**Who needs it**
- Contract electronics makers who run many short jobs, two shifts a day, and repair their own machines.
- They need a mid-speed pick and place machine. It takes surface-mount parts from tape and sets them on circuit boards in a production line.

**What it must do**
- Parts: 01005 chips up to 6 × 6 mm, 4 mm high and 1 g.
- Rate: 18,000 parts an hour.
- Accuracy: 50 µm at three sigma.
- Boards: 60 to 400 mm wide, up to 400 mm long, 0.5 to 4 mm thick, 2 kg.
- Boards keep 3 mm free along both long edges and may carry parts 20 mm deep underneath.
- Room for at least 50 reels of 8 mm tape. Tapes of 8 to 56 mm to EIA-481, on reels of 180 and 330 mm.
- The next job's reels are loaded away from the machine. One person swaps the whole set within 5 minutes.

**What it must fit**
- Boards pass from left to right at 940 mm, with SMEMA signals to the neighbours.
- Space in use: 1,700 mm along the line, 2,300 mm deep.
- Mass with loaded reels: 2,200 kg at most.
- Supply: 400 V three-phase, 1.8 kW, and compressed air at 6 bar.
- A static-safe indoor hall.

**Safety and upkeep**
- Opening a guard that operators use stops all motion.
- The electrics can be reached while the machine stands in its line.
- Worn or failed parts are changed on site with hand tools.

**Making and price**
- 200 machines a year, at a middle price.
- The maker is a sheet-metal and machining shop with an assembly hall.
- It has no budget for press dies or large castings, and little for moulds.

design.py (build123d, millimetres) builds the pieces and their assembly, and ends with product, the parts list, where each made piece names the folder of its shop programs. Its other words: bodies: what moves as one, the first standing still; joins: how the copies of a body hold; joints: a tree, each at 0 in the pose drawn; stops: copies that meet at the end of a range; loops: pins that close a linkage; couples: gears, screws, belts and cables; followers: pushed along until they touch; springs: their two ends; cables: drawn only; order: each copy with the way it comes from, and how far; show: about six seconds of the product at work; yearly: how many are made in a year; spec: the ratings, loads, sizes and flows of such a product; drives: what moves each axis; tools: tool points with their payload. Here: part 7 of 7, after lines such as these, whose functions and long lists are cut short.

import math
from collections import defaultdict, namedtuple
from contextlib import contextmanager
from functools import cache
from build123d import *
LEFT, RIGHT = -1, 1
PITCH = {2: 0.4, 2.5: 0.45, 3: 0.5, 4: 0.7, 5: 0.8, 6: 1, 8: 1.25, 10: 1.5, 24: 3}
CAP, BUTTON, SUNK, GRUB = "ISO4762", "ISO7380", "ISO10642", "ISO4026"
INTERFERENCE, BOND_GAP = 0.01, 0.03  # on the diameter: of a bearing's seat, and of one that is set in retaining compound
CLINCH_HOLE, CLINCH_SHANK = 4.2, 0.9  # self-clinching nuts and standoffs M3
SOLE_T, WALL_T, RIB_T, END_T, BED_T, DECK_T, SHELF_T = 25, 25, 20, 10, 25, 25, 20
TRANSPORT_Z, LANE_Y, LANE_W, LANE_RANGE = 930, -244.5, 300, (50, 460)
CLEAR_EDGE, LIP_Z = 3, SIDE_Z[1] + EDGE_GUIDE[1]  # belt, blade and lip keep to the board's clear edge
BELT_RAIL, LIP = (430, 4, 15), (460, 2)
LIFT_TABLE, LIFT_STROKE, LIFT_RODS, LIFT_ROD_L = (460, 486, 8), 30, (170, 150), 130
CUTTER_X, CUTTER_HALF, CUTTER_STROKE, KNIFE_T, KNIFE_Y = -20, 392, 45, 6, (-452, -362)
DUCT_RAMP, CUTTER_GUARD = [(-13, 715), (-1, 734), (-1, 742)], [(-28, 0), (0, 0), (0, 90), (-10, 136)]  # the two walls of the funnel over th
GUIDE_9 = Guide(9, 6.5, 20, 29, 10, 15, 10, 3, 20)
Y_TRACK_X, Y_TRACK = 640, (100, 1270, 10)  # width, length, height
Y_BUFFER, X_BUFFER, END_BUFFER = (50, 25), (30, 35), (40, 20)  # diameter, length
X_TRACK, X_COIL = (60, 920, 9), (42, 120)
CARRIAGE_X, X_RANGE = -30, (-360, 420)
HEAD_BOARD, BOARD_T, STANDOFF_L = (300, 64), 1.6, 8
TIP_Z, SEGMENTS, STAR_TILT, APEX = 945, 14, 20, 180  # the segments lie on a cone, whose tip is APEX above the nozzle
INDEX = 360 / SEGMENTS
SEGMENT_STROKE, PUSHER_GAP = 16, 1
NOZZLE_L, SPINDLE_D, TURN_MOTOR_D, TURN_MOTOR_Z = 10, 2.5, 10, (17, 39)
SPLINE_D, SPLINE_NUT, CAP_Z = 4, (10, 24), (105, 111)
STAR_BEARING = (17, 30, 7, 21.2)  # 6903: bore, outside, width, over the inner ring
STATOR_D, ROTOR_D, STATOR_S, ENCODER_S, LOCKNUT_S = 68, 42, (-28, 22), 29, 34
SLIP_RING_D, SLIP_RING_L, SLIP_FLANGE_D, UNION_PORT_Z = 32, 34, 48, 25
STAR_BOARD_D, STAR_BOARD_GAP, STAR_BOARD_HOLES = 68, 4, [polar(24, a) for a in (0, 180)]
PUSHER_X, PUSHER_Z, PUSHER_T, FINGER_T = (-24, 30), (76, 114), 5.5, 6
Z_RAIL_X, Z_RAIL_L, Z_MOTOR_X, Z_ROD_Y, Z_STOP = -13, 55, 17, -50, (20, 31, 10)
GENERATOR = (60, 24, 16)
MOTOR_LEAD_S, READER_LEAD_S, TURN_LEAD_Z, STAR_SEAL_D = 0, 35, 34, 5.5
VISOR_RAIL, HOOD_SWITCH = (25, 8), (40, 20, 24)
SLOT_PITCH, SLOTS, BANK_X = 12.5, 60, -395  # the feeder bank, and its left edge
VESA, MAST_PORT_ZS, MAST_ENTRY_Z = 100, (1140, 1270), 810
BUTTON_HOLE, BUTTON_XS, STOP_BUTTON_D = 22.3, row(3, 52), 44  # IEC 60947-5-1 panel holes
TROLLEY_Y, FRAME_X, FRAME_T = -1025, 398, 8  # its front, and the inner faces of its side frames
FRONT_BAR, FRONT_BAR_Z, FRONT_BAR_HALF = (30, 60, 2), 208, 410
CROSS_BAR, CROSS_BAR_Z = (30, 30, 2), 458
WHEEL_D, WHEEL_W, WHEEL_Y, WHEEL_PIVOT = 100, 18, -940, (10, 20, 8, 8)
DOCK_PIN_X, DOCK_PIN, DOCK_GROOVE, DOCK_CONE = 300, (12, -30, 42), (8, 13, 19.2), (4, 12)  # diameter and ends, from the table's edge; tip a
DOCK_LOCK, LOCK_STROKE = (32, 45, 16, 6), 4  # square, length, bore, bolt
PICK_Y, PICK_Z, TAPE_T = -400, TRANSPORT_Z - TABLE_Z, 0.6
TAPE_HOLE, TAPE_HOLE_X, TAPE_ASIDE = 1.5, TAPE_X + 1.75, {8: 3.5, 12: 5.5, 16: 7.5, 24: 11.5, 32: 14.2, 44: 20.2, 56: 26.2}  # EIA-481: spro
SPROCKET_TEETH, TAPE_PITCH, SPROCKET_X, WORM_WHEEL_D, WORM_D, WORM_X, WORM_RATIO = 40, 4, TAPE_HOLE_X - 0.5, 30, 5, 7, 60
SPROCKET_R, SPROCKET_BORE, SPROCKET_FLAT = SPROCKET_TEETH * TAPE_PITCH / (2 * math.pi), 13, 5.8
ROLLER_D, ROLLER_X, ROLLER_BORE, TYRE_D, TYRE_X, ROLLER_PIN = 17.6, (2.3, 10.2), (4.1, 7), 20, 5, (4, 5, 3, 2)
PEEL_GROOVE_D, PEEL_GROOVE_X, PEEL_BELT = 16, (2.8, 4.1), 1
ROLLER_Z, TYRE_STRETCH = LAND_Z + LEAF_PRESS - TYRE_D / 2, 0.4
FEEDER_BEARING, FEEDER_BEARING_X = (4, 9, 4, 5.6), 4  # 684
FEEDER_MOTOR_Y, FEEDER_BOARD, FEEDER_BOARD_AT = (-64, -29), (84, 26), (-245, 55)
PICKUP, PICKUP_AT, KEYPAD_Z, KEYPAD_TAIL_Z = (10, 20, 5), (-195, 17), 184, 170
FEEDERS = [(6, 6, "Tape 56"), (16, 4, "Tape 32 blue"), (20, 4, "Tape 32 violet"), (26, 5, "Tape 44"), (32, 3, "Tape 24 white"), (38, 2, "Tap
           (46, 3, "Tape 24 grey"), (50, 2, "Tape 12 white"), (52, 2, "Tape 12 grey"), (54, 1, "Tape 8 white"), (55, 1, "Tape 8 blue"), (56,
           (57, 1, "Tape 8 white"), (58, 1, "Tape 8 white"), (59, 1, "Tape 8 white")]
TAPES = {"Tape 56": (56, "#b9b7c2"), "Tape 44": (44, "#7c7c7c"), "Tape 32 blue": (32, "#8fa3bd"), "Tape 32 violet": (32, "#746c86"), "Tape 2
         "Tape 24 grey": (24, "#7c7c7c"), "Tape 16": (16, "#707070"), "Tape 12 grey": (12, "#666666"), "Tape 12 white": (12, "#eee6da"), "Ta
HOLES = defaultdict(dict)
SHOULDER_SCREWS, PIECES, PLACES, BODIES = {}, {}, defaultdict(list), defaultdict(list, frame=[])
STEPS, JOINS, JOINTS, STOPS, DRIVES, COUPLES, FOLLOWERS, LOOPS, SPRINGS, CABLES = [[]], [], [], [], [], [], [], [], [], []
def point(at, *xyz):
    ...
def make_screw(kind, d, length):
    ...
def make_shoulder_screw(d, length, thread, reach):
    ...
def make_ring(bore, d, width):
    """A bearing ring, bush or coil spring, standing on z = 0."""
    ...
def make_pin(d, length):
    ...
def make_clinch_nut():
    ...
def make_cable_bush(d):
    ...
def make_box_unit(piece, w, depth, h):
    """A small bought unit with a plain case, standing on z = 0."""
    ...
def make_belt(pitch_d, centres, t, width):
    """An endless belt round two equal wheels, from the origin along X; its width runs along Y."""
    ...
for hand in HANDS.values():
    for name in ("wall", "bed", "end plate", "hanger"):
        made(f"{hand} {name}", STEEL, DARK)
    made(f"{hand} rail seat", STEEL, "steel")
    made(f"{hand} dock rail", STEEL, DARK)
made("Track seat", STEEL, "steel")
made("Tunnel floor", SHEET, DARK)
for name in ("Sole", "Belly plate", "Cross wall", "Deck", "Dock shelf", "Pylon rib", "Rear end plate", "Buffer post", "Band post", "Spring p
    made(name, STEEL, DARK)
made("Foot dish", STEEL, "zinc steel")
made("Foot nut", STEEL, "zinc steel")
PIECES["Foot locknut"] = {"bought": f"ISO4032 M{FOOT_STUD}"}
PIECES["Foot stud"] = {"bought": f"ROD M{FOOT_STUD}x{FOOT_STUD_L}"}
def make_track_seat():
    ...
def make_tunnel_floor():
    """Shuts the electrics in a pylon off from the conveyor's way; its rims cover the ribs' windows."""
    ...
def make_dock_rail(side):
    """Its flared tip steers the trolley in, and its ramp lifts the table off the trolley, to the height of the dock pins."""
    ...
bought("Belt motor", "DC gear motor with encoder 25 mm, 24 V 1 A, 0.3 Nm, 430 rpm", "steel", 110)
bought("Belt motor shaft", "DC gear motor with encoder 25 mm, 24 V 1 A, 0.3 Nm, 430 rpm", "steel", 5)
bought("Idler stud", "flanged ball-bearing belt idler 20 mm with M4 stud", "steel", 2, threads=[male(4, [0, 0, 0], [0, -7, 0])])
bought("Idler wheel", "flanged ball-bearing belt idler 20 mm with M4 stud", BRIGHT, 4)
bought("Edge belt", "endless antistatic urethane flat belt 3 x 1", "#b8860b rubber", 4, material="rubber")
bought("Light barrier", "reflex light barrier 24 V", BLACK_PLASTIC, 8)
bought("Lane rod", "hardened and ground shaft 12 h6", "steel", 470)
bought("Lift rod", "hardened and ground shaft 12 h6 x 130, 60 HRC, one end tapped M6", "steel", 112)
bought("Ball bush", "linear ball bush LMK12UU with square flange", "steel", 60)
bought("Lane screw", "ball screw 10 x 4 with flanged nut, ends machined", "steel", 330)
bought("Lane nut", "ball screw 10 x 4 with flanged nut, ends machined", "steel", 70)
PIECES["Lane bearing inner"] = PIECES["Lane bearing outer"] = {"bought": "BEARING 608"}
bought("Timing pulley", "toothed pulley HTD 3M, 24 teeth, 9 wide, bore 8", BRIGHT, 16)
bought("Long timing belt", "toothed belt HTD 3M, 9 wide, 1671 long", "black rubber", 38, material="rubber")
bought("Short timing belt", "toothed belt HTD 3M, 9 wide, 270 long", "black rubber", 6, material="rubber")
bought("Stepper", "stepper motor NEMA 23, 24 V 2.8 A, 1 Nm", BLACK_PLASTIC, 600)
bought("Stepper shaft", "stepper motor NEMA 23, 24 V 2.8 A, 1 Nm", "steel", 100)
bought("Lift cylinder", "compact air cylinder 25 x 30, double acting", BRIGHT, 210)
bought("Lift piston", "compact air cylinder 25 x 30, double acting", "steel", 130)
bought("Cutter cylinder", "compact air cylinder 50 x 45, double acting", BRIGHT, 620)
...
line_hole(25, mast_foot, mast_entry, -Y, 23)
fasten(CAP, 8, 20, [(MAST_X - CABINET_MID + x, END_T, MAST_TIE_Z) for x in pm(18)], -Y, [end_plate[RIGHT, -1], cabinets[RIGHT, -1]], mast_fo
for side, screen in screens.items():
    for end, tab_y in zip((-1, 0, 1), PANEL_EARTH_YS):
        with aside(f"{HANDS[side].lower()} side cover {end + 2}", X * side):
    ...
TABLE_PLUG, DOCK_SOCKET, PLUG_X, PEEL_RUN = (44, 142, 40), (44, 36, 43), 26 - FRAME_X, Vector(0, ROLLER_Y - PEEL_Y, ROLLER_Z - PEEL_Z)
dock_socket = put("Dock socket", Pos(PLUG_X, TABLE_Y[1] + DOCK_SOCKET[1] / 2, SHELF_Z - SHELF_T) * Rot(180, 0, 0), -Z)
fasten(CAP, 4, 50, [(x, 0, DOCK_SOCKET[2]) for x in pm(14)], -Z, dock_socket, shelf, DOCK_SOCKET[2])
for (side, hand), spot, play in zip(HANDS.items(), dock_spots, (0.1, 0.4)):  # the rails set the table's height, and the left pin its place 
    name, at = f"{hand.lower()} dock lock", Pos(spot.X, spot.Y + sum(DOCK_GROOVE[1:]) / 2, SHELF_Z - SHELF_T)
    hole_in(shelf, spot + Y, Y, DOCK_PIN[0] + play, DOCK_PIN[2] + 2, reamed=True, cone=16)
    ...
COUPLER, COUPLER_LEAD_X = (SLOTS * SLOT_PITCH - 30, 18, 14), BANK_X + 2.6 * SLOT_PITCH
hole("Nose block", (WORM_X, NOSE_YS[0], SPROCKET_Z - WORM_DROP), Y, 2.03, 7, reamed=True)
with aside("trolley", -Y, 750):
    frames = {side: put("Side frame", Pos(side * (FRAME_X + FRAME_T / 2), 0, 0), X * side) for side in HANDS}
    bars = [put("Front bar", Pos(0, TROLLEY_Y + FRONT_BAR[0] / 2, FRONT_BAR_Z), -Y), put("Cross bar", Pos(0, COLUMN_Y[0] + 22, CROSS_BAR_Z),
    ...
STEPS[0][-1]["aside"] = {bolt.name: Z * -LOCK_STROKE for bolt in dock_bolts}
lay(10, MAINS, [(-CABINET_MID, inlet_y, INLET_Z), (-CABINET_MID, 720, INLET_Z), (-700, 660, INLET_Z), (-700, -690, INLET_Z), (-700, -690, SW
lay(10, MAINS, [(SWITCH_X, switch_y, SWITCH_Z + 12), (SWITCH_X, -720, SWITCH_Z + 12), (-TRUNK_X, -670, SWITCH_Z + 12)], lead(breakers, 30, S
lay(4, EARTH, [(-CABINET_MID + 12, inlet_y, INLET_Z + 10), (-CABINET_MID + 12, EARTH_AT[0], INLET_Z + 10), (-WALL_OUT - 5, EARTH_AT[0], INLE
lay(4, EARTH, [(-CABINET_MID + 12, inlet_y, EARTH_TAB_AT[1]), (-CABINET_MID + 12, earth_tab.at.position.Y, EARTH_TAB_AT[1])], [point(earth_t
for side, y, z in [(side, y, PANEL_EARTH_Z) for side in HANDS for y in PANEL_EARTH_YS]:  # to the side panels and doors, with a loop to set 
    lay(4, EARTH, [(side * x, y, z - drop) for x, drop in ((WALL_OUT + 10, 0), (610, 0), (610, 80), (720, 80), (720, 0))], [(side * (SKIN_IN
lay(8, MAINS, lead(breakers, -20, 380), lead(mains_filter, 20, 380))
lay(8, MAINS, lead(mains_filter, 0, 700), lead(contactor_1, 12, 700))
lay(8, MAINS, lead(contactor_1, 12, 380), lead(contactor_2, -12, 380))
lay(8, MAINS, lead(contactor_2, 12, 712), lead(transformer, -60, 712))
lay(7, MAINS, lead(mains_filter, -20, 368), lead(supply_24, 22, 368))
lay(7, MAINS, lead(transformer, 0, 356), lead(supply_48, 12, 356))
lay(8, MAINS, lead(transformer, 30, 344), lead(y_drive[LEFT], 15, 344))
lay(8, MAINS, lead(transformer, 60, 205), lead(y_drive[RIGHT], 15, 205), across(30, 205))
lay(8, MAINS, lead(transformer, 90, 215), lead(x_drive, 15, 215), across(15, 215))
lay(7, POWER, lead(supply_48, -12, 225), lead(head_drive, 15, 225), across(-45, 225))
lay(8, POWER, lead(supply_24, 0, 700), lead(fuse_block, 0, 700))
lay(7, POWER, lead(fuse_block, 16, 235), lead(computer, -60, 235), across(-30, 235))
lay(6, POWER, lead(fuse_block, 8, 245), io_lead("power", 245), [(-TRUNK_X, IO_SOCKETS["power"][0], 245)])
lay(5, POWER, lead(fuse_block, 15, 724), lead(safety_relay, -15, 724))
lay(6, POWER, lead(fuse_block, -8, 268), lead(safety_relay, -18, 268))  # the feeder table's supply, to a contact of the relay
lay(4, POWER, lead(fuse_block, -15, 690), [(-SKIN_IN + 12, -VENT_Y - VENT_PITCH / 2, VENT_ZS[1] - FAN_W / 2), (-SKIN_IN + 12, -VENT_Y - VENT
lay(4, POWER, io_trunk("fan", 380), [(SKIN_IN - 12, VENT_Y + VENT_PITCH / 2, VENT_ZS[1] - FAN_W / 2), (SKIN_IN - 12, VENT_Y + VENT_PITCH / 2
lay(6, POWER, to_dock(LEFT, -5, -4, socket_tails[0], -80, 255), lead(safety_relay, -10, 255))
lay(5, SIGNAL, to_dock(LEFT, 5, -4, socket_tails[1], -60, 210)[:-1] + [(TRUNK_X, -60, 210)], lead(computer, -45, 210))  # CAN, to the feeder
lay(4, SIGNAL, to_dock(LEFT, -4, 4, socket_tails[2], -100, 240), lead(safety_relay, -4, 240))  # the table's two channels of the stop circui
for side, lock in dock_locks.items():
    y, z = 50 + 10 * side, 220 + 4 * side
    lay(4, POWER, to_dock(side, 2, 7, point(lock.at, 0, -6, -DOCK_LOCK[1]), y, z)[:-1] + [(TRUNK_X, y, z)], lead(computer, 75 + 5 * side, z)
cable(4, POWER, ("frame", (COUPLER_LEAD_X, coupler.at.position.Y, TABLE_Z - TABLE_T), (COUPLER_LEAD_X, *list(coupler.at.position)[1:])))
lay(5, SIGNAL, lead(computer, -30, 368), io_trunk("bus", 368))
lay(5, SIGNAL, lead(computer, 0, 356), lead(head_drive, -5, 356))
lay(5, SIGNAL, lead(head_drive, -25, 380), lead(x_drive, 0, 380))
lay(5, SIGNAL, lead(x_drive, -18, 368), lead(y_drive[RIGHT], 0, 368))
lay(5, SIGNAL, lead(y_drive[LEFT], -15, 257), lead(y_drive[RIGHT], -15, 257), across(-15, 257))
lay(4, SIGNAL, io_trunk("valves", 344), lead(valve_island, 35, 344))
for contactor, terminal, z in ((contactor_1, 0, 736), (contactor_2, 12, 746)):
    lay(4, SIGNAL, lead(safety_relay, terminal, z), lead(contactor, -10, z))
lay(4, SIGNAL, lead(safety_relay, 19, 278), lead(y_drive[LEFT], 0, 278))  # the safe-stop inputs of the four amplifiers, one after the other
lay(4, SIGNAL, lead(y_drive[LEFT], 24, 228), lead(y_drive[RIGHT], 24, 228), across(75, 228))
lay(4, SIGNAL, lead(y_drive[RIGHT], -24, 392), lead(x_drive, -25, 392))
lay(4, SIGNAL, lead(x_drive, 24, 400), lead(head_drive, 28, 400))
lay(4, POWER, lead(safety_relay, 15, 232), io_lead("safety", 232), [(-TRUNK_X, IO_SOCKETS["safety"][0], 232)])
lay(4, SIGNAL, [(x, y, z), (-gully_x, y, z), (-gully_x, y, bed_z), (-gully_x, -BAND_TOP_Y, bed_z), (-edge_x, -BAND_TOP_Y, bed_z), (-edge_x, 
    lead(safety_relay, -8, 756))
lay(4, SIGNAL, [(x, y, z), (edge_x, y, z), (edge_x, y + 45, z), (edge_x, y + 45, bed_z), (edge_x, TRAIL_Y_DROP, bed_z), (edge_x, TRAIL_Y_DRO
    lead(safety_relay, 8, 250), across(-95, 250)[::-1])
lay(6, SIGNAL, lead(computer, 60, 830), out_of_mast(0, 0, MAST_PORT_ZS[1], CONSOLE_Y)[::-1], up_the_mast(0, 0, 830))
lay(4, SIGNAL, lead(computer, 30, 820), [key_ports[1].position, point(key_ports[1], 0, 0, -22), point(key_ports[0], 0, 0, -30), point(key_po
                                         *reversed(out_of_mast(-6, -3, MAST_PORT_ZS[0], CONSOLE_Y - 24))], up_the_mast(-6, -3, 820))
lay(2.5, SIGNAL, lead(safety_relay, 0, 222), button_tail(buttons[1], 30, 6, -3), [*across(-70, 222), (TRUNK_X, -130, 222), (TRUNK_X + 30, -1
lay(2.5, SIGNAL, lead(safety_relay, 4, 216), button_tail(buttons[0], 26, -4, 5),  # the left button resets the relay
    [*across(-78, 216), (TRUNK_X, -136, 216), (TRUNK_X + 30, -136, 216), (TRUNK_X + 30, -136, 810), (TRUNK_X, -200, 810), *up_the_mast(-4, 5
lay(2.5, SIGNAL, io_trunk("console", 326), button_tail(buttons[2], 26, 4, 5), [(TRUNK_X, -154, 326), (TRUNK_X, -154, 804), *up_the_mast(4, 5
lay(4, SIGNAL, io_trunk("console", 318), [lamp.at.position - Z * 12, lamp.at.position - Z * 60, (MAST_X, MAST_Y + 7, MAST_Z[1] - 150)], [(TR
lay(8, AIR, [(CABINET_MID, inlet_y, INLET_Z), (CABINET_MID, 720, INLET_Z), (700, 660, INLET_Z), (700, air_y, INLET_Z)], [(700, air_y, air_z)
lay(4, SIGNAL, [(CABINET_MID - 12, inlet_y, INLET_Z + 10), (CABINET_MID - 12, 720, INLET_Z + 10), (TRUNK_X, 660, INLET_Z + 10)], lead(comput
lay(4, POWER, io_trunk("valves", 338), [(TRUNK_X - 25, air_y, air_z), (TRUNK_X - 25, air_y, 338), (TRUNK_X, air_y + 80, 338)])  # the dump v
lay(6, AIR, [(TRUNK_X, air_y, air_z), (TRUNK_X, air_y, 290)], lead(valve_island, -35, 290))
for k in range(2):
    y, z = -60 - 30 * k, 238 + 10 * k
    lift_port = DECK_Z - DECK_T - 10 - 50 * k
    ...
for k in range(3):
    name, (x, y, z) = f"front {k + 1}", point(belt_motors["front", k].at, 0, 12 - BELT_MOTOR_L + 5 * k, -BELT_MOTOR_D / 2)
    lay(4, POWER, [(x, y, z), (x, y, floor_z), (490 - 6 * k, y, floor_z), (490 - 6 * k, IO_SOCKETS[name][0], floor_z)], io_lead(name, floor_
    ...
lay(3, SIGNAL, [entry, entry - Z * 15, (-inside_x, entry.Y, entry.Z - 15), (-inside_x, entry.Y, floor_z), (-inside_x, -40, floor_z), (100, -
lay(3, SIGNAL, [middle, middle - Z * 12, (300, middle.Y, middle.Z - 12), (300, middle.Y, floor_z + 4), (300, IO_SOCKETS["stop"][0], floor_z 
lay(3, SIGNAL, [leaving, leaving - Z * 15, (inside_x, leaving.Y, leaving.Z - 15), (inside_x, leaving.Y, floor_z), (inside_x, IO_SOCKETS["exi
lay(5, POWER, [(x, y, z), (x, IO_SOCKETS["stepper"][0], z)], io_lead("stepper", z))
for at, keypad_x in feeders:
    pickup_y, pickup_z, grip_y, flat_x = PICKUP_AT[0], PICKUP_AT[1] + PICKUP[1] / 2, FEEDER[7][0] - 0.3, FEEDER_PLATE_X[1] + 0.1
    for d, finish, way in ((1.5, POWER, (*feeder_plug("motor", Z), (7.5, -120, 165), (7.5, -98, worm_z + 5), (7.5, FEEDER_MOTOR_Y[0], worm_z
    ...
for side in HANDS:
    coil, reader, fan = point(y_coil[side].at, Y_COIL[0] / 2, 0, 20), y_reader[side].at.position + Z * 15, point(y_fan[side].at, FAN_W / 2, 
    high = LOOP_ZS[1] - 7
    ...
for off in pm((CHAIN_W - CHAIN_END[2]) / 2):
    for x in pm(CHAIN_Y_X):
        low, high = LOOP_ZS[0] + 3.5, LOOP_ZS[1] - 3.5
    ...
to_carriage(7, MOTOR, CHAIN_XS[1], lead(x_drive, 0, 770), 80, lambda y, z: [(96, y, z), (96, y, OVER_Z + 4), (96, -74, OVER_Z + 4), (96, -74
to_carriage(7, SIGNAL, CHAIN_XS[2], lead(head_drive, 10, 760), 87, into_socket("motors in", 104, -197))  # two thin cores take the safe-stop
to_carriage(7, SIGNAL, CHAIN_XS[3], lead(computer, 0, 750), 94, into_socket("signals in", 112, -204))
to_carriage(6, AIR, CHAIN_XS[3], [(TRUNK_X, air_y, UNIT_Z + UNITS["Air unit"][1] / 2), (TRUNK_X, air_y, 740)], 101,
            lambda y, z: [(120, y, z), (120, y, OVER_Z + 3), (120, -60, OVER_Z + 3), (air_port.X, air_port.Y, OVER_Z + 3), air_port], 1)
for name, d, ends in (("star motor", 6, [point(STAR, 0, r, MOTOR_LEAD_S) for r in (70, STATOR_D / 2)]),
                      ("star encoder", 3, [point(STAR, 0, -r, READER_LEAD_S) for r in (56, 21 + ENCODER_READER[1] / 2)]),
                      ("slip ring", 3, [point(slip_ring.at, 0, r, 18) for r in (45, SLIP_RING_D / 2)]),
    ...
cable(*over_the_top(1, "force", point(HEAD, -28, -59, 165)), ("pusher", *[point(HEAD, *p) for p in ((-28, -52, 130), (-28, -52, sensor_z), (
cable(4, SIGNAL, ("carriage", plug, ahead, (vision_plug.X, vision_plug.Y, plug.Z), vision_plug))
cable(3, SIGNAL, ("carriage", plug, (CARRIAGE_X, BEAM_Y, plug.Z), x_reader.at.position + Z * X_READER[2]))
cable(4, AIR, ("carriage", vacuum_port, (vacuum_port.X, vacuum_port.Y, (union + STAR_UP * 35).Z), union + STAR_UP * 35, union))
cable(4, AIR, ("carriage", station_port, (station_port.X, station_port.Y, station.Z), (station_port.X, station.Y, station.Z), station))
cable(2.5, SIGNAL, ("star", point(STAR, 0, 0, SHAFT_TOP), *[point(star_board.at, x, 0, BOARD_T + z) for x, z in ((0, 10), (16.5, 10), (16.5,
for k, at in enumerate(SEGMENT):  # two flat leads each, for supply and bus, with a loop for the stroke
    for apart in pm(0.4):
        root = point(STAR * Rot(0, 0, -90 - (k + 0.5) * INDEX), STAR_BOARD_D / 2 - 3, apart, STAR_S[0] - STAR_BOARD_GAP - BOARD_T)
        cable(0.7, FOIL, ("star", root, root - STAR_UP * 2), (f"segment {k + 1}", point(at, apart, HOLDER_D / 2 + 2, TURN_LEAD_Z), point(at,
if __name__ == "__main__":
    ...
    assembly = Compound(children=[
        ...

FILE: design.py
        *[at * make_box_unit("X coil", *X_COIL, X_COIL_H) for at in PLACES["X coil"]],  # X coil
        *[at * make_scale(8, Y_TRACK[1]) for at in PLACES["Y scale"]],  # Y scale
        *[at * make_scale(8, X_TRACK[1]) for at in PLACES["X scale"]],  # X scale
        *[at * make_box_unit("Y read head", *Y_READER) for at in PLACES["Y read head"]],  # Y read head
        *[at * make_box_unit("X read head", *X_READER) for at in PLACES["X read head"]],  # X read head
        *[at * make_buffer(*Y_BUFFER) for at in PLACES["Y buffer"]],  # Y buffer
        *[at * make_buffer(*X_BUFFER) for at in PLACES["X buffer"]],  # X buffer
        *[at * make_buffer(*END_BUFFER) for at in PLACES["End buffer"]],  # End buffer
        *[at * make_saddle() for at in PLACES["Saddle"]],  # Saddle
        *[at * make_heat_sink() for at in PLACES["Heat sink"]],  # Heat sink
        *[at * make_fan("Fan") for at in PLACES["Fan"]],  # Fan
        *[at * make_beam() for at in PLACES["Beam"]],  # Beam
        *[at * make_beam_end() for at in PLACES["Beam end"]],  # Beam end
        *[at * make_cable_tray() for at in PLACES["Cable tray"]],  # Cable tray
        *[at * make_carriage() for at in PLACES["Carriage"]],  # Carriage
        *[at * make_bridge() for at in PLACES["Bridge"]],  # Bridge
        *[at * make_head_bracket() for at in PLACES["Head bracket"]],  # Head bracket
        *[at * make_head_board() for at in PLACES["Head board"]],  # Head board
        *[at * make_cable_bush(8) for at in PLACES["Cable bush 8"]],  # Cable bush 8
        *[at * make_ring(3, CLINCH_HOLE, STANDOFF_L) for at in PLACES["Standoff"]],  # Standoff
        *[at * make_clinch_nut() for at in PLACES["Clinch nut"]],  # Clinch nut
        *[at * make_vision_module() for at in PLACES["Vision module"]],  # Vision module
        *[at * make_board_camera() for at in PLACES["Board camera"]],  # Board camera
        *[at * make_nozzle("Nozzle") for at in PLACES["Nozzle"]],  # Nozzle
        *[at * make_turn_stator() for at in PLACES["Turn stator"]],  # Turn stator
        *[at * make_turn_rotor() for at in PLACES["Turn rotor"]],  # Turn rotor
        *[at * make_segment_holder() for at in PLACES["Segment holder"]],  # Segment holder
        *[at * make_segment_cap() for at in PLACES["Segment cap"]],  # Segment cap
        *[at * make_segment_spring() for at in PLACES["Segment spring"]],  # Segment spring
        *[at * make_spline_nut() for at in PLACES["Spline nut"]],  # Spline nut
        *[at * make_spline_shaft() for at in PLACES["Spline shaft"]],  # Spline shaft
        *[at * make_vacuum_valve() for at in PLACES["Vacuum valve"]],  # Vacuum valve
        *[at * make_star() for at in PLACES["Star"]],  # Star
        *[at * make_star_shaft() for at in PLACES["Star shaft"]],  # Star shaft
        *[at * make_rotor_spacer() for at in PLACES["Rotor spacer"]],  # Rotor spacer
        *[at * make_star_housing() for at in PLACES["Star housing"]],  # Star housing
        *[at * make_ring(STAR_BEARING[0], STAR_BEARING[3], STAR_BEARING[2]) for at in PLACES["Star bearing inner"]],  # Star bearing inner
        *[at * make_ring(STAR_BEARING[3] + 0.5, STAR_BEARING[1], STAR_BEARING[2]) for at in PLACES["Star bearing outer"]],  # Star bearing outer
        *[at * make_bearing_retainer() for at in PLACES["Bearing retainer"]],  # Bearing retainer
        *[at * make_ring(ROTOR_D + 1, STATOR_D - 0.05, STATOR_S[1] - STATOR_S[0]) for at in PLACES["Star stator"]],  # Star stator
        *[at * make_ring(STAR_BEARING[0] + 0.05, ROTOR_D, STATOR_S[1] - STATOR_S[0]) for at in PLACES["Star rotor"]],  # Star rotor
        *[at * make_encoder_disc() for at in PLACES["Encoder disc"]],  # Encoder disc
        *[at * make_box_unit("Encoder reader", *ENCODER_READER) for at in PLACES["Encoder reader"]],  # Encoder reader
        *[at * make_locknut() for at in PLACES["Locknut"]],  # Locknut
        *[at * make_housing_lid() for at in PLACES["Housing lid"]],  # Housing lid
        *[at * make_slip_ring_case() for at in PLACES["Slip ring case"]],  # Slip ring case
        *[at * make_slip_ring_rotor() for at in PLACES["Slip ring rotor"]],  # Slip ring rotor
        *[at * make_cable_bush(STAR_SEAL_D) for at in PLACES["Cable bush 5.5"]],  # Cable bush 5.5
        *[at * make_star_board() for at in PLACES["Star board"]],  # Star board
        *[at * make_ring(3.2, 6, STAR_BOARD_GAP) for at in PLACES["Board spacer"]],  # Board spacer
        *[at * make_head_back() for at in PLACES["Head back"]],  # Head back
        *[at * make_head_cheek() for at in PLACES["Head cheek"]],  # Head cheek
        *[at * make_pin(4, 16) for at in PLACES["Head dowel"]],  # Head dowel
        *[at * make_rail("Z rail", GUIDE_9, Z_RAIL_L) for at in PLACES["Z rail"]],  # Z rail
        *[at * make_rail_block("Z block", GUIDE_9) for at in PLACES["Z block"]],  # Z block
        *[at * make_box_unit("Z coil", *Z_COIL) for at in PLACES["Z coil"]],  # Z coil
        *[at * make_box_unit("Z magnet", *Z_MAGNET) for at in PLACES["Z magnet"]],  # Z magnet
        *[at * make_box_unit("Z read head", *Z_READER) for at in PLACES["Z read head"]],  # Z read head
        *[at * make_scale(5, 36) for at in PLACES["Z scale"]],  # Z scale
        *[at * make_pusher() for at in PLACES["Pusher"]],  # Pusher
        *[at * make_pusher_finger() for at in PLACES["Pusher finger"]],  # Pusher finger
        *[at * make_ring(0, 6, PUSHER_Z[1] - CAP_Z[1] - PUSHER_GAP) for at in PLACES["Force sensor"]],  # Force sensor
        *[at * make_z_stop() for at in PLACES["Z stop"]],  # Z stop
        *[at * make_z_spring() for at in PLACES["Z spring"]],  # Z spring
        *[at * make_pin(4 - BOND_GAP, 80) for at in PLACES["Z spring rod"]],  # Z spring rod
        *[at * make_part_camera() for at in PLACES["Part camera"]],  # Part camera
        *[at * make_box_unit("Vacuum generator", *GENERATOR) for at in PLACES["Vacuum generator"]],  # Vacuum generator
        *[at * make_inlet("Mains inlet") for at in PLACES["Mains inlet"]],  # Mains inlet
        *[at * make_inlet("Line inlet") for at in PLACES["Line inlet"]],  # Line inlet
        *[at * make_box_unit("Earth tab", 20, 8, 2) for at in PLACES["Earth tab"]],  # Earth tab
        *[at * make_box_unit("Earth lug", 20, 40, 10) for at in PLACES["Earth lug"]],  # Earth lug
        *[at * make_conveyor_board() for at in PLACES["Conveyor board"]],  # Conveyor board
        *[at * make_hood_roof() for at in PLACES["Hood roof"]],  # Hood roof
        *[at * make_hood_face() for at in PLACES["Hood face"]],  # Hood face
        *[at * make_hood_trim() for at in PLACES["Hood trim"]],  # Hood trim
        *[at * make_hood_arm() for at in PLACES["Hood arm"]],  # Hood arm
        *[at * make_hood_lug() for at in PLACES["Hood lug"]],  # Hood lug
        *[at * make_hinge_bar() for at in PLACES["Hinge bar"]],  # Hinge bar
        *[at * make_window() for at in PLACES["Window"]],  # Window
        *[at * make_window_hinge() for at in PLACES["Window hinge"]],  # Window hinge
        *[at * make_window_hinge_leaf() for at in PLACES["Window hinge leaf"]],  # Window hinge leaf
        *[at * make_ridge_tube() for at in PLACES["Ridge tube"]],  # Ridge tube
        *[at * make_ridge_leg() for at in PLACES["Ridge leg"]],  # Ridge leg
        *[at * make_ridge_ear() for at in PLACES["Ridge ear"]],  # Ridge ear
        *[at * make_window_rail() for at in PLACES["Window rail"]],  # Window rail
        *[at * make_box_unit("Switch key", *HOOD_SWITCH) for at in PLACES["Switch key"]],  # Switch key
        *[at * make_box_unit("Hood switch", *HOOD_SWITCH) for at in PLACES["Hood switch"]],  # Hood switch
        *[at * make_spring_boss() for at in PLACES["Spring boss"]],  # Spring boss
        *[at * make_gas_spring_barrel() for at in PLACES["Gas spring barrel"]],  # Gas spring barrel
        *[at * make_gas_spring_rod() for at in PLACES["Gas spring rod"]],  # Gas spring rod
        *[at * make_cabinet("Left cabinet") for at in PLACES["Left cabinet"]],  # Left cabinet
        *[at * make_cabinet("Right cabinet") for at in PLACES["Right cabinet"]],  # Right cabinet
        *[at * make_cabinet("Rear cabinet") for at in PLACES["Rear cabinet"]],  # Rear cabinet
        *[at * make_service_door() for at in PLACES["Service door"]],  # Service door
        *[at * make_switch_bezel() for at in PLACES["Switch bezel"]],  # Switch bezel
        *[at * make_main_switch() for at in PLACES["Main switch"]],  # Main switch
        *[at * make_main_switch_knob() for at in PLACES["Main switch knob"]],  # Main switch knob
        *[at * make_dock_cover(LEFT) for at in PLACES["Left dock cover"]],  # Left dock cover
        *[at * make_dock_cover(RIGHT) for at in PLACES["Right dock cover"]],  # Right dock cover
        *[at * make_band("Front band") for at in PLACES["Front band"]],  # Front band
        *[at * make_band("Rear band") for at in PLACES["Rear band"]],  # Rear band
        *[at * make_fan("Cabinet fan") for at in PLACES["Cabinet fan"]],  # Cabinet fan
        *[at * make_side_band() for at in PLACES["Side band"]],  # Side band
        *[at * make_slot_strip("Slot strip") for at in PLACES["Slot strip"]],  # Slot strip
        *[at * make_slot_strip("Slot backing") for at in PLACES["Slot backing"]],  # Slot backing
        *[at * make_side_panel() for at in PLACES["Side panel"]],  # Side panel
        *[at * make_side_screen() for at in PLACES["Side screen"]],  # Side screen
        *[at * make_rear_panel() for at in PLACES["Rear panel"]],  # Rear panel
        *[at * make_rear_screen() for at in PLACES["Rear screen"]],  # Rear screen
        *[at * make_mast() for at in PLACES["Mast"]],  # Mast
        *[at * make_cable_bush(14) for at in PLACES["Cable bush 14"]],  # Cable bush 14
        *[at * make_cable_bush(25) for at in PLACES["Cable bush 25"]],  # Cable bush 25
        *[at * make_cable_bush(54) for at in PLACES["Cable bush 54"]],  # Cable bush 54
        *[at * make_mast_foot() for at in PLACES["Mast foot"]],  # Mast foot
        *[at * make_mast_lug(FOOT_REACH) for at in PLACES["Mast foot lug"]],  # Mast foot lug
        *[at * make_mast_lug(PLATE_REACH) for at in PLACES["Mast lug"]],  # Mast lug
        *[at * make_mast_cap() for at in PLACES["Mast cap"]],  # Mast cap
        *[at * make_console_plate() for at in PLACES["Console plate"]],  # Console plate
        *[at * make_button_panel() for at in PLACES["Button panel"]],  # Button panel
        *[at * make_button_cheek() for at in PLACES["Button cheek"]],  # Button cheek
        *[at * make_keyboard_tray() for at in PLACES["Keyboard tray"]],  # Keyboard tray
        *[at * make_tray_gusset() for at in PLACES["Tray gusset"]],  # Tray gusset
        *[at * make_monitor() for at in PLACES["Monitor"]],  # Monitor
        *[at * make_monitor_glass() for at in PLACES["Monitor glass"]],  # Monitor glass

        *[at * make_keyboard() for at in PLACES["Keyboard"]],  # Keyboard
        *[at * make_stop_button() for at in PLACES["Stop button"]],  # Stop button
        *[at * make_ring(22, STOP_BUTTON_D + 4, 2) for at in PLACES["Stop collar"]],  # Stop collar
        *[at * make_push_button() for at in PLACES["Push button"]],  # Push button
        *[at * make_ring(22, 29, 5) for at in PLACES["Button nut"]],  # Button nut
        *[at * make_lamp_tier("Lamp base") for at in PLACES["Lamp base"]],  # Lamp base
        *[at * make_lamp_tier("Green lamp") for at in PLACES["Green lamp"]],  # Green lamp
        *[at * make_lamp_tier("Amber lamp") for at in PLACES["Amber lamp"]],  # Amber lamp
        *[at * make_lamp_tier("Red lamp") for at in PLACES["Red lamp"]],  # Red lamp
        *[at * make_lamp_tier("Lamp cap") for at in PLACES["Lamp cap"]],  # Lamp cap
        *[at * make_side_frame() for at in PLACES["Side frame"]],  # Side frame
        *[at * make_tube(FRONT_BAR, FRONT_BAR_HALF) for at in PLACES["Front bar"]],  # Front bar
        *[at * make_tube(CROSS_BAR, FRAME_X) for at in PLACES["Cross bar"]],  # Cross bar
        *[at * make_runner() for at in PLACES["Runner"]],  # Runner
        *[at * make_ring(WHEEL_PIVOT[0] + 0.1, WHEEL_D, WHEEL_W) for at in PLACES["Wheel"]],  # Wheel
        *[at * make_skid_cover(LEFT) for at in PLACES["Left skid cover"]],  # Left skid cover
        *[at * make_skid_cover(RIGHT) for at in PLACES["Right skid cover"]],  # Right skid cover
        *[at * make_reel_bin() for at in PLACES["Reel bin"]],  # Reel bin
        *[at * make_reel_rod() for at in PLACES["Reel rod"]],  # Reel rod
        *[at * make_waste_box() for at in PLACES["Waste box"]],  # Waste box
        *[at * make_waste_box_front() for at in PLACES["Waste box front"]],  # Waste box front
        *[at * make_rivet() for at in PLACES["Rivet"]],  # Rivet
        *[at * make_feeder_table() for at in PLACES["Feeder table"]],  # Feeder table
        *[at * make_dock_pin() for at in PLACES["Dock pin"]],  # Dock pin
        *[at * make_stop_bar() for at in PLACES["Stop bar"]],  # Stop bar
        *[at * make_slot_blank() for at in PLACES["Slot blank"]],  # Slot blank
        *[at * make_box_unit("Feeder coupler", *COUPLER) for at in PLACES["Feeder coupler"]],  # Feeder coupler
        *[at * make_box_unit("Table plug", *TABLE_PLUG) for at in PLACES["Table plug"]],  # Table plug
        *[at * make_feeder_plate() for at in PLACES["Feeder plate"]],  # Feeder plate
        *[at * make_peel_leaf() for at in PLACES["Peel leaf"]],  # Peel leaf
        *[at * make_sprocket_axle() for at in PLACES["Sprocket axle"]],  # Sprocket axle
        *[at * make_sprocket() for at in PLACES["Sprocket"]],  # Sprocket
        *[at * make_worm_wheel() for at in PLACES["Worm wheel"]],  # Worm wheel
        *[at * make_ring(2 + BOND_GAP, WORM_D, 10) for at in PLACES["Worm"]],  # Worm
        *[at * make_ring(FEEDER_BEARING[0], FEEDER_BEARING[3], FEEDER_BEARING[2]) for at in PLACES["Feeder bearing inner"]],  # Feeder bearing inner
        *[at * make_ring(FEEDER_BEARING[3] + 0.4, FEEDER_BEARING[1], FEEDER_BEARING[2]) for at in PLACES["Feeder bearing outer"]],  # Feeder bearing outer
        *[at * make_feeder_motor() for at in PLACES["Feeder motor"]],  # Feeder motor
        *[at * make_feeder_motor_shaft() for at in PLACES["Feeder motor shaft"]],  # Feeder motor shaft
        *[at * make_box_unit("Board pad", FEEDER_BOARD[0] - 4, FEEDER_BOARD[1] - 4, 1) for at in PLACES["Board pad"]],  # Board pad
        *[at * make_box_unit("Feeder pickup", *PICKUP) for at in PLACES["Feeder pickup"]],  # Feeder pickup
        *[at * make_feeder_board() for at in PLACES["Feeder board"]],  # Feeder board
        *[at * make_cabinet_unit("Air unit") for at in PLACES["Air unit"]],  # Air unit
        *[at * make_cabinet_unit("Breakers") for at in PLACES["Breakers"]],  # Breakers
        *[at * make_cabinet_unit("Computer") for at in PLACES["Computer"]],  # Computer
        *[at * make_cabinet_unit("Contactor") for at in PLACES["Contactor"]],  # Contactor
        *[at * make_cabinet_unit("Head drive") for at in PLACES["Head drive"]],  # Head drive
        *[at * make_cabinet_unit("Mains filter") for at in PLACES["Mains filter"]],  # Mains filter
        *[at * make_cabinet_unit("Safety relay") for at in PLACES["Safety relay"]],  # Safety relay
        *[at * make_cabinet_unit("Servo drive") for at in PLACES["Servo drive"]],  # Servo drive
        *[at * make_cabinet_unit("Supply 24 V") for at in PLACES["Supply 24 V"]],  # Supply 24 V
        *[at * make_cabinet_unit("Supply 48 V") for at in PLACES["Supply 48 V"]],  # Supply 48 V
        *[at * make_cabinet_unit("Transformer") for at in PLACES["Transformer"]],  # Transformer
        *[at * make_cabinet_unit("Valve island") for at in PLACES["Valve island"]],  # Valve island
        *[at * make_feeder_shell(8) for at in PLACES["Feeder shell 1"]],  # Feeder shell 1
        *[at * make_feeder_shell(12) for at in PLACES["Feeder shell 2"]],  # Feeder shell 2
        *[at * make_feeder_shell(24) for at in PLACES["Feeder shell 3"]],  # Feeder shell 3
        *[at * make_feeder_shell(32) for at in PLACES["Feeder shell 4"]],  # Feeder shell 4
        *[at * make_feeder_shell(44) for at in PLACES["Feeder shell 5"]],  # Feeder shell 5
        *[at * make_feeder_shell(56) for at in PLACES["Feeder shell 6"]],  # Feeder shell 6
        *[at * make_box_unit("Keypad 7", 7, 36, 1.2) for at in PLACES["Keypad 7"]],  # Keypad 7
        *[at * make_box_unit("Keypad 12", 12, 36, 1.2) for at in PLACES["Keypad 12"]],  # Keypad 12
        *[at * make_box_unit("Keypad 26", 26, 36, 1.2) for at in PLACES["Keypad 26"]],  # Keypad 26
        *[at * make_box_unit("Keypad 36", 36, 36, 1.2) for at in PLACES["Keypad 36"]],  # Keypad 36
        *[at * make_box_unit("Keypad 46", 46, 36, 1.2) for at in PLACES["Keypad 46"]],  # Keypad 46
        *[at * make_tape_window(1) for at in PLACES["Tape window 1"]],  # Tape window 1
        *[at * make_tape_window(2) for at in PLACES["Tape window 2"]],  # Tape window 2
        *[at * make_tape_window(3) for at in PLACES["Tape window 3"]],  # Tape window 3
        *[at * make_tape_window(4) for at in PLACES["Tape window 4"]],  # Tape window 4
        *[at * make_tape_window(5) for at in PLACES["Tape window 5"]],  # Tape window 5
        *[at * make_tape_window(6) for at in PLACES["Tape window 6"]],  # Tape window 6
        *[at * make_reel(8) for at in PLACES["Reel 8"]],  # Reel 8
        *[at * make_reel(12) for at in PLACES["Reel 12"]],  # Reel 12
        *[at * make_reel(16) for at in PLACES["Reel 16"]],  # Reel 16
        *[at * make_reel(24) for at in PLACES["Reel 24"]],  # Reel 24
        *[at * make_reel(32) for at in PLACES["Reel 32"]],  # Reel 32
        *[at * make_reel(44) for at in PLACES["Reel 44"]],  # Reel 44
        *[at * make_reel(56) for at in PLACES["Reel 56"]],  # Reel 56
        *[at * make_tape(8) for at in PLACES["Tape 8 blue"]],  # Tape 8 blue
        *[at * make_tape(8) for at in PLACES["Tape 8 white"]],  # Tape 8 white
        *[at * make_tape(12) for at in PLACES["Tape 12 grey"]],  # Tape 12 grey
        *[at * make_tape(12) for at in PLACES["Tape 12 white"]],  # Tape 12 white
        *[at * make_tape(16) for at in PLACES["Tape 16"]],  # Tape 16
        *[at * make_tape(24) for at in PLACES["Tape 24 grey"]],  # Tape 24 grey
        *[at * make_tape(24) for at in PLACES["Tape 24 white"]],  # Tape 24 white
        *[at * make_tape(32) for at in PLACES["Tape 32 blue"]],  # Tape 32 blue
        *[at * make_tape(32) for at in PLACES["Tape 32 violet"]],  # Tape 32 violet
        *[at * make_tape(44) for at in PLACES["Tape 44"]],  # Tape 44
        *[at * make_tape(56) for at in PLACES["Tape 56"]],  # Tape 56
        *[at * make_shoulder_screw(*SHOULDER_SCREWS["Shoulder screw 10x20"]) for at in PLACES["Shoulder screw 10x20"]],  # Shoulder screw 10x20
        *[at * make_shoulder_screw(*SHOULDER_SCREWS["Shoulder screw 8x6.5"]) for at in PLACES["Shoulder screw 8x6.5"]],  # Shoulder screw 8x6.5
        *[at * make_shoulder_screw(*SHOULDER_SCREWS["Shoulder screw 8x8.5"]) for at in PLACES["Shoulder screw 8x8.5"]],  # Shoulder screw 8x8.5
        *[at * make_screw(BUTTON, 3, 6) for at in PLACES["Button screw M3x6"]],  # Button screw M3x6
        *[at * make_screw(BUTTON, 3, 8) for at in PLACES["Button screw M3x8"]],  # Button screw M3x8
        *[at * make_screw(BUTTON, 3, 10) for at in PLACES["Button screw M3x10"]],  # Button screw M3x10
        *[at * make_screw(BUTTON, 4, 6) for at in PLACES["Button screw M4x6"]],  # Button screw M4x6
        *[at * make_screw(BUTTON, 4, 8) for at in PLACES["Button screw M4x8"]],  # Button screw M4x8
        *[at * make_screw(BUTTON, 4, 10) for at in PLACES["Button screw M4x10"]],  # Button screw M4x10
        *[at * make_screw(BUTTON, 4, 12) for at in PLACES["Button screw M4x12"]],  # Button screw M4x12
        *[at * make_screw(BUTTON, 4, 16) for at in PLACES["Button screw M4x16"]],  # Button screw M4x16
        *[at * make_screw(BUTTON, 5, 8) for at in PLACES["Button screw M5x8"]],  # Button screw M5x8
        *[at * make_screw(BUTTON, 5, 10) for at in PLACES["Button screw M5x10"]],  # Button screw M5x10
        *[at * make_screw(BUTTON, 5, 12) for at in PLACES["Button screw M5x12"]],  # Button screw M5x12
        *[at * make_screw(BUTTON, 6, 12) for at in PLACES["Button screw M6x12"]],  # Button screw M6x12
        *[at * make_screw(CAP, 2, 4) for at in PLACES["Cap screw M2x4"]],  # Cap screw M2x4
        *[at * make_screw(CAP, 2.5, 10) for at in PLACES["Cap screw M2.5x10"]],  # Cap screw M2.5x10
        *[at * make_screw(CAP, 3, 8) for at in PLACES["Cap screw M3x8"]],  # Cap screw M3x8
        *[at * make_screw(CAP, 3, 10) for at in PLACES["Cap screw M3x10"]],  # Cap screw M3x10
        *[at * make_screw(CAP, 3, 12) for at in PLACES["Cap screw M3x12"]],  # Cap screw M3x12
        *[at * make_screw(CAP, 3, 20) for at in PLACES["Cap screw M3x20"]],  # Cap screw M3x20
        *[at * make_screw(CAP, 4, 10) for at in PLACES["Cap screw M4x10"]],  # Cap screw M4x10
        *[at * make_screw(CAP, 4, 12) for at in PLACES["Cap screw M4x12"]],  # Cap screw M4x12
        *[at * make_screw(CAP, 4, 16) for at in PLACES["Cap screw M4x16"]],  # Cap screw M4x16
        *[at * make_screw(CAP, 4, 35) for at in PLACES["Cap screw M4x35"]],  # Cap screw M4x35
        *[at * make_screw(CAP, 4, 50) for at in PLACES["Cap screw M4x50"]],  # Cap screw M4x50
        *[at * make_screw(CAP, 4, 55) for at in PLACES["Cap screw M4x55"]],  # Cap screw M4x55
        *[at * make_screw(CAP, 5, 12) for at in PLACES["Cap screw M5x12"]],  # Cap screw M5x12
        *[at * make_screw(CAP, 5, 16) for at in PLACES["Cap screw M5x16"]],  # Cap screw M5x16
        *[at * make_screw(CAP, 5, 20) for at in PLACES["Cap screw M5x20"]],  # Cap screw M5x20
        *[at * make_screw(CAP, 5, 45) for at in PLACES["Cap screw M5x45"]],  # Cap screw M5x45
        *[at * make_screw(CAP, 6, 14) for at in PLACES["Cap screw M6x14"]],  # Cap screw M6x14
        *[at * make_screw(CAP, 6, 20) for at in PLACES["Cap screw M6x20"]],  # Cap screw M6x20
        *[at * make_screw(CAP, 6, 25) for at in PLACES["Cap screw M6x25"]],  # Cap screw M6x25
        *[at * make_screw(CAP, 6, 30) for at in PLACES["Cap screw M6x30"]],  # Cap screw M6x30
        *[at * make_screw(CAP, 8, 20) for at in PLACES["Cap screw M8x20"]],  # Cap screw M8x20
        *[at * make_screw(CAP, 8, 25) for at in PLACES["Cap screw M8x25"]],  # Cap screw M8x25
        *[at * make_screw(CAP, 8, 30) for at in PLACES["Cap screw M8x30"]],  # Cap screw M8x30
        *[at * make_screw(CAP, 8, 60) for at in PLACES["Cap screw M8x60"]],  # Cap screw M8x60
        *[at * make_screw(SUNK, 2, 6) for at in PLACES["Countersunk screw M2x6"]],  # Countersunk screw M2x6
        *[at * make_screw(SUNK, 2, 12) for at in PLACES["Countersunk screw M2x12"]],  # Countersunk screw M2x12
        *[at * make_screw(SUNK, 3, 12) for at in PLACES["Countersunk screw M3x12"]],  # Countersunk screw M3x12
        *[at * make_screw(SUNK, 3, 16) for at in PLACES["Countersunk screw M3x16"]],  # Countersunk screw M3x16
        *[at * make_screw(SUNK, 4, 8) for at in PLACES["Countersunk screw M4x8"]],  # Countersunk screw M4x8
        *[at * make_screw(SUNK, 4, 12) for at in PLACES["Countersunk screw M4x12"]],  # Countersunk screw M4x12
        *[at * make_screw(SUNK, 6, 16) for at in PLACES["Countersunk screw M6x16"]],  # Countersunk screw M6x16
        *[at * make_screw(SUNK, 6, 20) for at in PLACES["Countersunk screw M6x20"]],  # Countersunk screw M6x20
        *[at * make_screw(GRUB, 3, 4) for at in PLACES["Set screw M3x4"]],  # Set screw M3x4
        *[at * make_screw(GRUB, 3, 6) for at in PLACES["Set screw M3x6"]],  # Set screw M3x6
        *[at * make_track_seat() for at in PLACES["Track seat"]],  # Track seat
        *[at * make_tunnel_floor() for at in PLACES["Tunnel floor"]],  # Tunnel floor
        *[at * make_dock_rail(LEFT) for at in PLACES["Left dock rail"]],  # Left dock rail
        *[at * make_dock_rail(RIGHT) for at in PLACES["Right dock rail"]],  # Right dock rail
        *[at * make_edge_guide("Edge guide") for at in PLACES["Edge guide"]],  # Edge guide
        *[at * make_edge_guide("Clamp guide") for at in PLACES["Clamp guide"]],  # Clamp guide
        *[at * make_ring(4.2, 8, BELT_RAIL[1]) for at in PLACES["Blade spacer"]],  # Blade spacer
        *[at * make_knife_pad() for at in PLACES["Knife pad"]],  # Knife pad
        *[at * make_tape_deflector(*DUCT_RAMP) for at in PLACES["Duct ramp"]],  # Duct ramp
        *[at * make_cutter_guard() for at in PLACES["Cutter guard"]],  # Cutter guard
        *[at * make_chain_end() for at in PLACES["Chain end"]],  # Chain end
        *[at * make_chain_trough() for at in PLACES["Chain trough"]],  # Chain trough
        *[at * make_chain_lug() for at in PLACES["Chain lug"]],  # Chain lug
        *[at * make_cabinet_unit("Fuse block") for at in PLACES["Fuse block"]],  # Fuse block
        *[at * make_side_door() for at in PLACES["Side door"]],  # Side door
        *[at * make_corner_pane(LEFT) for at in PLACES["Left corner pane"]],  # Left corner pane
        *[at * make_corner_pane(RIGHT) for at in PLACES["Right corner pane"]],  # Right corner pane
        *[at * make_rear_corner() for at in PLACES["Rear corner"]],  # Rear corner
        *[at * make_nozzle("Fine nozzle") for at in PLACES["Fine nozzle"]],  # Fine nozzle
        *[at * make_nozzle("Wide nozzle") for at in PLACES["Wide nozzle"]],  # Wide nozzle
        *[at * make_nozzle_ring() for at in PLACES["Nozzle ring"]],  # Nozzle ring
        *[at * make_top_bearing(True) for at in PLACES["Top bearing inner"]],  # Top bearing inner
        *[at * make_top_bearing(False) for at in PLACES["Top bearing outer"]],  # Top bearing outer
        *[at * make_disc_spring() for at in PLACES["Disc spring"]],  # Disc spring
        *[at * make_feeder_shell(16) for at in PLACES["Feeder shell 2 wide"]],  # Feeder shell 2 wide
        *[at * make_foil_flap(1) for at in PLACES["Foil flap 1"]],  # Foil flap 1
        *[at * make_foil_flap(2) for at in PLACES["Foil flap 2"]],  # Foil flap 2
        *[at * make_foil_flap(3) for at in PLACES["Foil flap 3"]],  # Foil flap 3
        *[at * make_foil_flap(4) for at in PLACES["Foil flap 4"]],  # Foil flap 4
        *[at * make_foil_flap(5) for at in PLACES["Foil flap 5"]],  # Foil flap 5
        *[at * make_foil_flap(6) for at in PLACES["Foil flap 6"]],  # Foil flap 6
        *[at * make_nose_block() for at in PLACES["Nose block"]],  # Nose block
        *[at * make_peel_wheel(False) for at in PLACES["Peel pulley"]],  # Peel pulley
        *[at * make_peel_wheel(True) for at in PLACES["Peel roller"]],  # Peel roller

        *[at * make_ring(ROLLER_D - TYRE_STRETCH, TYRE_D, ROLLER_X[1] - TYRE_X) for at in PLACES["Peel tyre"]],  # Peel tyre
        *[at * make_belt(PEEL_GROOVE_D, PEEL_RUN.length, PEEL_BELT, PEEL_BELT) for at in PLACES["Peel belt"]],  # Peel belt
        *[at * make_slide_rail() for at in PLACES["Slide rail"]],  # Slide rail
        *[at * make_push_bar() for at in PLACES["Push bar"]],  # Push bar
        *[at * make_castor_plate() for at in PLACES["Castor plate"]],  # Castor plate
        *[at * make_castor() for at in PLACES["Castor"]],  # Castor
        *[at * make_reel_divider() for at in PLACES["Reel divider"]],  # Reel divider
        *[at * make_centring_bar() for at in PLACES["Centring bar"]],  # Centring bar
        *[at * make_centring_arm() for at in PLACES["Centring arm"]],  # Centring arm
        *[at * make_box_unit("Dock socket", *DOCK_SOCKET) for at in PLACES["Dock socket"]],  # Dock socket
        *[at * make_cylinder("Dock lock", DOCK_LOCK, LOCK_STROKE) for at in PLACES["Dock lock"]],  # Dock lock
        *[at * make_piston("Dock bolt", DOCK_LOCK, 0, (SHELF_T - DOCK_GROOVE[0]) / 2 - 0.2) for at in PLACES["Dock bolt"]],  # Dock bolt
        *[at * make_screw(BUTTON, 3, 12) for at in PLACES["Button screw M3x12"]],  # Button screw M3x12
        *[at * make_screw(CAP, 2.5, 12) for at in PLACES["Cap screw M2.5x12"]],  # Cap screw M2.5x12
        *[at * make_screw(CAP, 5, 35) for at in PLACES["Cap screw M5x35"]],  # Cap screw M5x35
        *[at * make_screw(SUNK, 2, 20) for at in PLACES["Countersunk screw M2x20"]],  # Countersunk screw M2x20
        *[at * make_screw(SUNK, 3, 8) for at in PLACES["Countersunk screw M3x8"]],  # Countersunk screw M3x8
        *[at * make_pin(3, 10) for at in PLACES["Dowel 3x10"]],  # Dowel 3x10
        *[at * make_pin(3, 16) for at in PLACES["Dowel 3x16"]],  # Dowel 3x16
        *[at * make_pin(5, 50) for at in PLACES["Dowel 5x50"]],  # Dowel 5x50
        *[at * make_pin(6, 20) for at in PLACES["Dowel 6x20"]],  # Dowel 6x20
        *[at * make_screw(GRUB, 2, 8) for at in PLACES["Set screw M2x8"]],  # Set screw M2x8
        *[at * make_screw(GRUB, 4, 4) for at in PLACES["Set screw M4x4"]],  # Set screw M4x4
        *[at * make_shoulder_screw(*SHOULDER_SCREWS["Shoulder screw 4x5"]) for at in PLACES["Shoulder screw 4x5"]],  # Shoulder screw 4x5
        *[at * make_shoulder_screw(*SHOULDER_SCREWS["Shoulder screw 4x5.5"]) for at in PLACES["Shoulder screw 4x5.5"]],  # Shoulder screw 4x5.5
    ])

for piece, facts in PIECES.items():  # the tapped holes that the screws have made
    tapped = [{"male": False, "d": h.d, "pitch": PITCH[h.d], "from": h.at, "to": h.at + h.way * h.thread} for h in HOLES[piece].values() if h.thread]
    if tapped and not facts.get("bought", "").startswith(("STANDOFF", "CLINCH")):
        PIECES[piece] = {**facts, "threads": facts.get("threads", []) + tapped}


def pick(k):
    """Feeder k steps its tape 8 mm on and peels as much foil, while the head comes over its pocket."""
    slot, _, tape = FEEDERS[k - 1]
    pocket = BANK_X + slot * SLOT_PITCH + TAPE_HOLE_X + TAPE_ASIDE[TAPES[tape][0]]
    return {"x": pocket - CARRIAGE_X, "y": PICK_Y - HEAD.position.Y, f"feeder {k}": math.degrees(8 / SPROCKET_R), f"peel {k}": math.degrees(16 / TYRE_D)}


def down_to(z):
    """The Z stroke that leaves a part of 0.5 mm between the nozzle and that height."""
    return z + 0.5 - TIP_Z - PUSHER_GAP


product = {
    "name": "E by SIPLACE SMT pick and place machine",
    "yearly": 200,
    "pieces": {piece: facts for piece, facts in PIECES.items() if PLACES[piece]},
    "bodies": BODIES,
    "joins": JOINS,
    "joints": JOINTS,
    "stops": STOPS,
    "loops": LOOPS,
    "couples": COUPLES,
    "followers": FOLLOWERS,
    "springs": SPRINGS,
    "drives": DRIVES,
    "tools": [{"on": nozzles[0].name, "at": HEAD.position, "payload_kg": 0.001}],
    # 400 V 16 A, three phases: inlet, main switch, breakers, filter; the earth core goes to its own lug on the chassis, and straps go on to the side panels.
    # 210 V 7 A: filter, two contactors in series, transformer; it feeds three servo amplifiers (9 A peak), one for each Y coil and one for the X coil.
    # 48 V 10 A: from the 210 V; it feeds the head amplifier (20 A peak), which reaches the star and Z motors through the head board.
    # 24 V 20 A: from the filter to the fuse block: 1 A left fan, 2 A safety relay, 6 A feeder table, 10 A computer (with monitor, dock locks and head board), 10 A conveyor board.
    # 12 V 5 A: made on the head board, behind two relays that the safe-stop line holds in; through the slip ring to the star board, which drives 14 turning motors and 14 valves.
    # 12 V 1 A: picked up by each feeder board from the table's strip, for its sprocket and peel motors. CAN runs from the computer through socket and plug to that strip.
    # All encoders of Y, X, Z and star are absolute, so no axis needs homing. The Y read heads and fans go to their amplifiers. X and Z read heads, star encoder,
    # force sensor, vacuum generator and both cameras go to the head board, and on through the trailing signal cable to the computer.
    # The conveyor board drives six belt motors, the width stepper, the valve island and the lamp, and reads three light barriers and the start button.
    # Stop button, hood switches and the bridges in the table's plug open the safety relay; the left button resets it. At once it takes the 24 V from feeders, belts,
    # stepper and valves, and the 12 V from the star, the dump valve lets the air out, and the amplifiers brake (Y from 2 m/s in 0.1 s and 100 mm). After 0.3 s both contactors drop.
    "cables": CABLES,
    "order": STEPS[0],
    "show": [
        {"move": pick(7), "seconds": 1},
        {"move": {"z": down_to(TRANSPORT_Z)}, "seconds": 0.3},
        {"move": {"z": 0}, "seconds": 0.3},
        {"move": {**pick(3), "star": INDEX}, "seconds": 0.6},
        {"move": {"z": down_to(TRANSPORT_Z)}, "seconds": 0.3},
        {"move": {"z": 0}, "seconds": 0.3},
        {"move": {"y": -60, "x": 200, "star": 360, "turn 1": 90, "lift": LIFT_STROKE}, "seconds": 1.2},
        {"move": {"z": down_to(TRANSPORT_Z + LIP_Z), "cutter": CUTTER_STROKE}, "seconds": 0.3},
        {"move": {"z": 0, "cutter": 0}, "seconds": 0.3},
        {"move": {"y": 200, "x": -200, "lift": 0, "front belt 2": 720, "rear belt 2": 720}, "seconds": 0.9},
        {"move": {"y": 0, "x": 0}, "seconds": 0.6},
    ],
    "spec": {
        "grams": 1_990_000,
        "volts": 400,
        "watts": 1800,
        "flows": [{"of": "air", "bar": 0.8, "in": point(HEAD, 0, 0, NOZZLE_L), "out": point(slip_ring.at, 0, 0, SLIP_RING_L), "bore": 0.6}],
        "mates": [[console_plate.name, f"VESA {VESA}"]],
    },
}
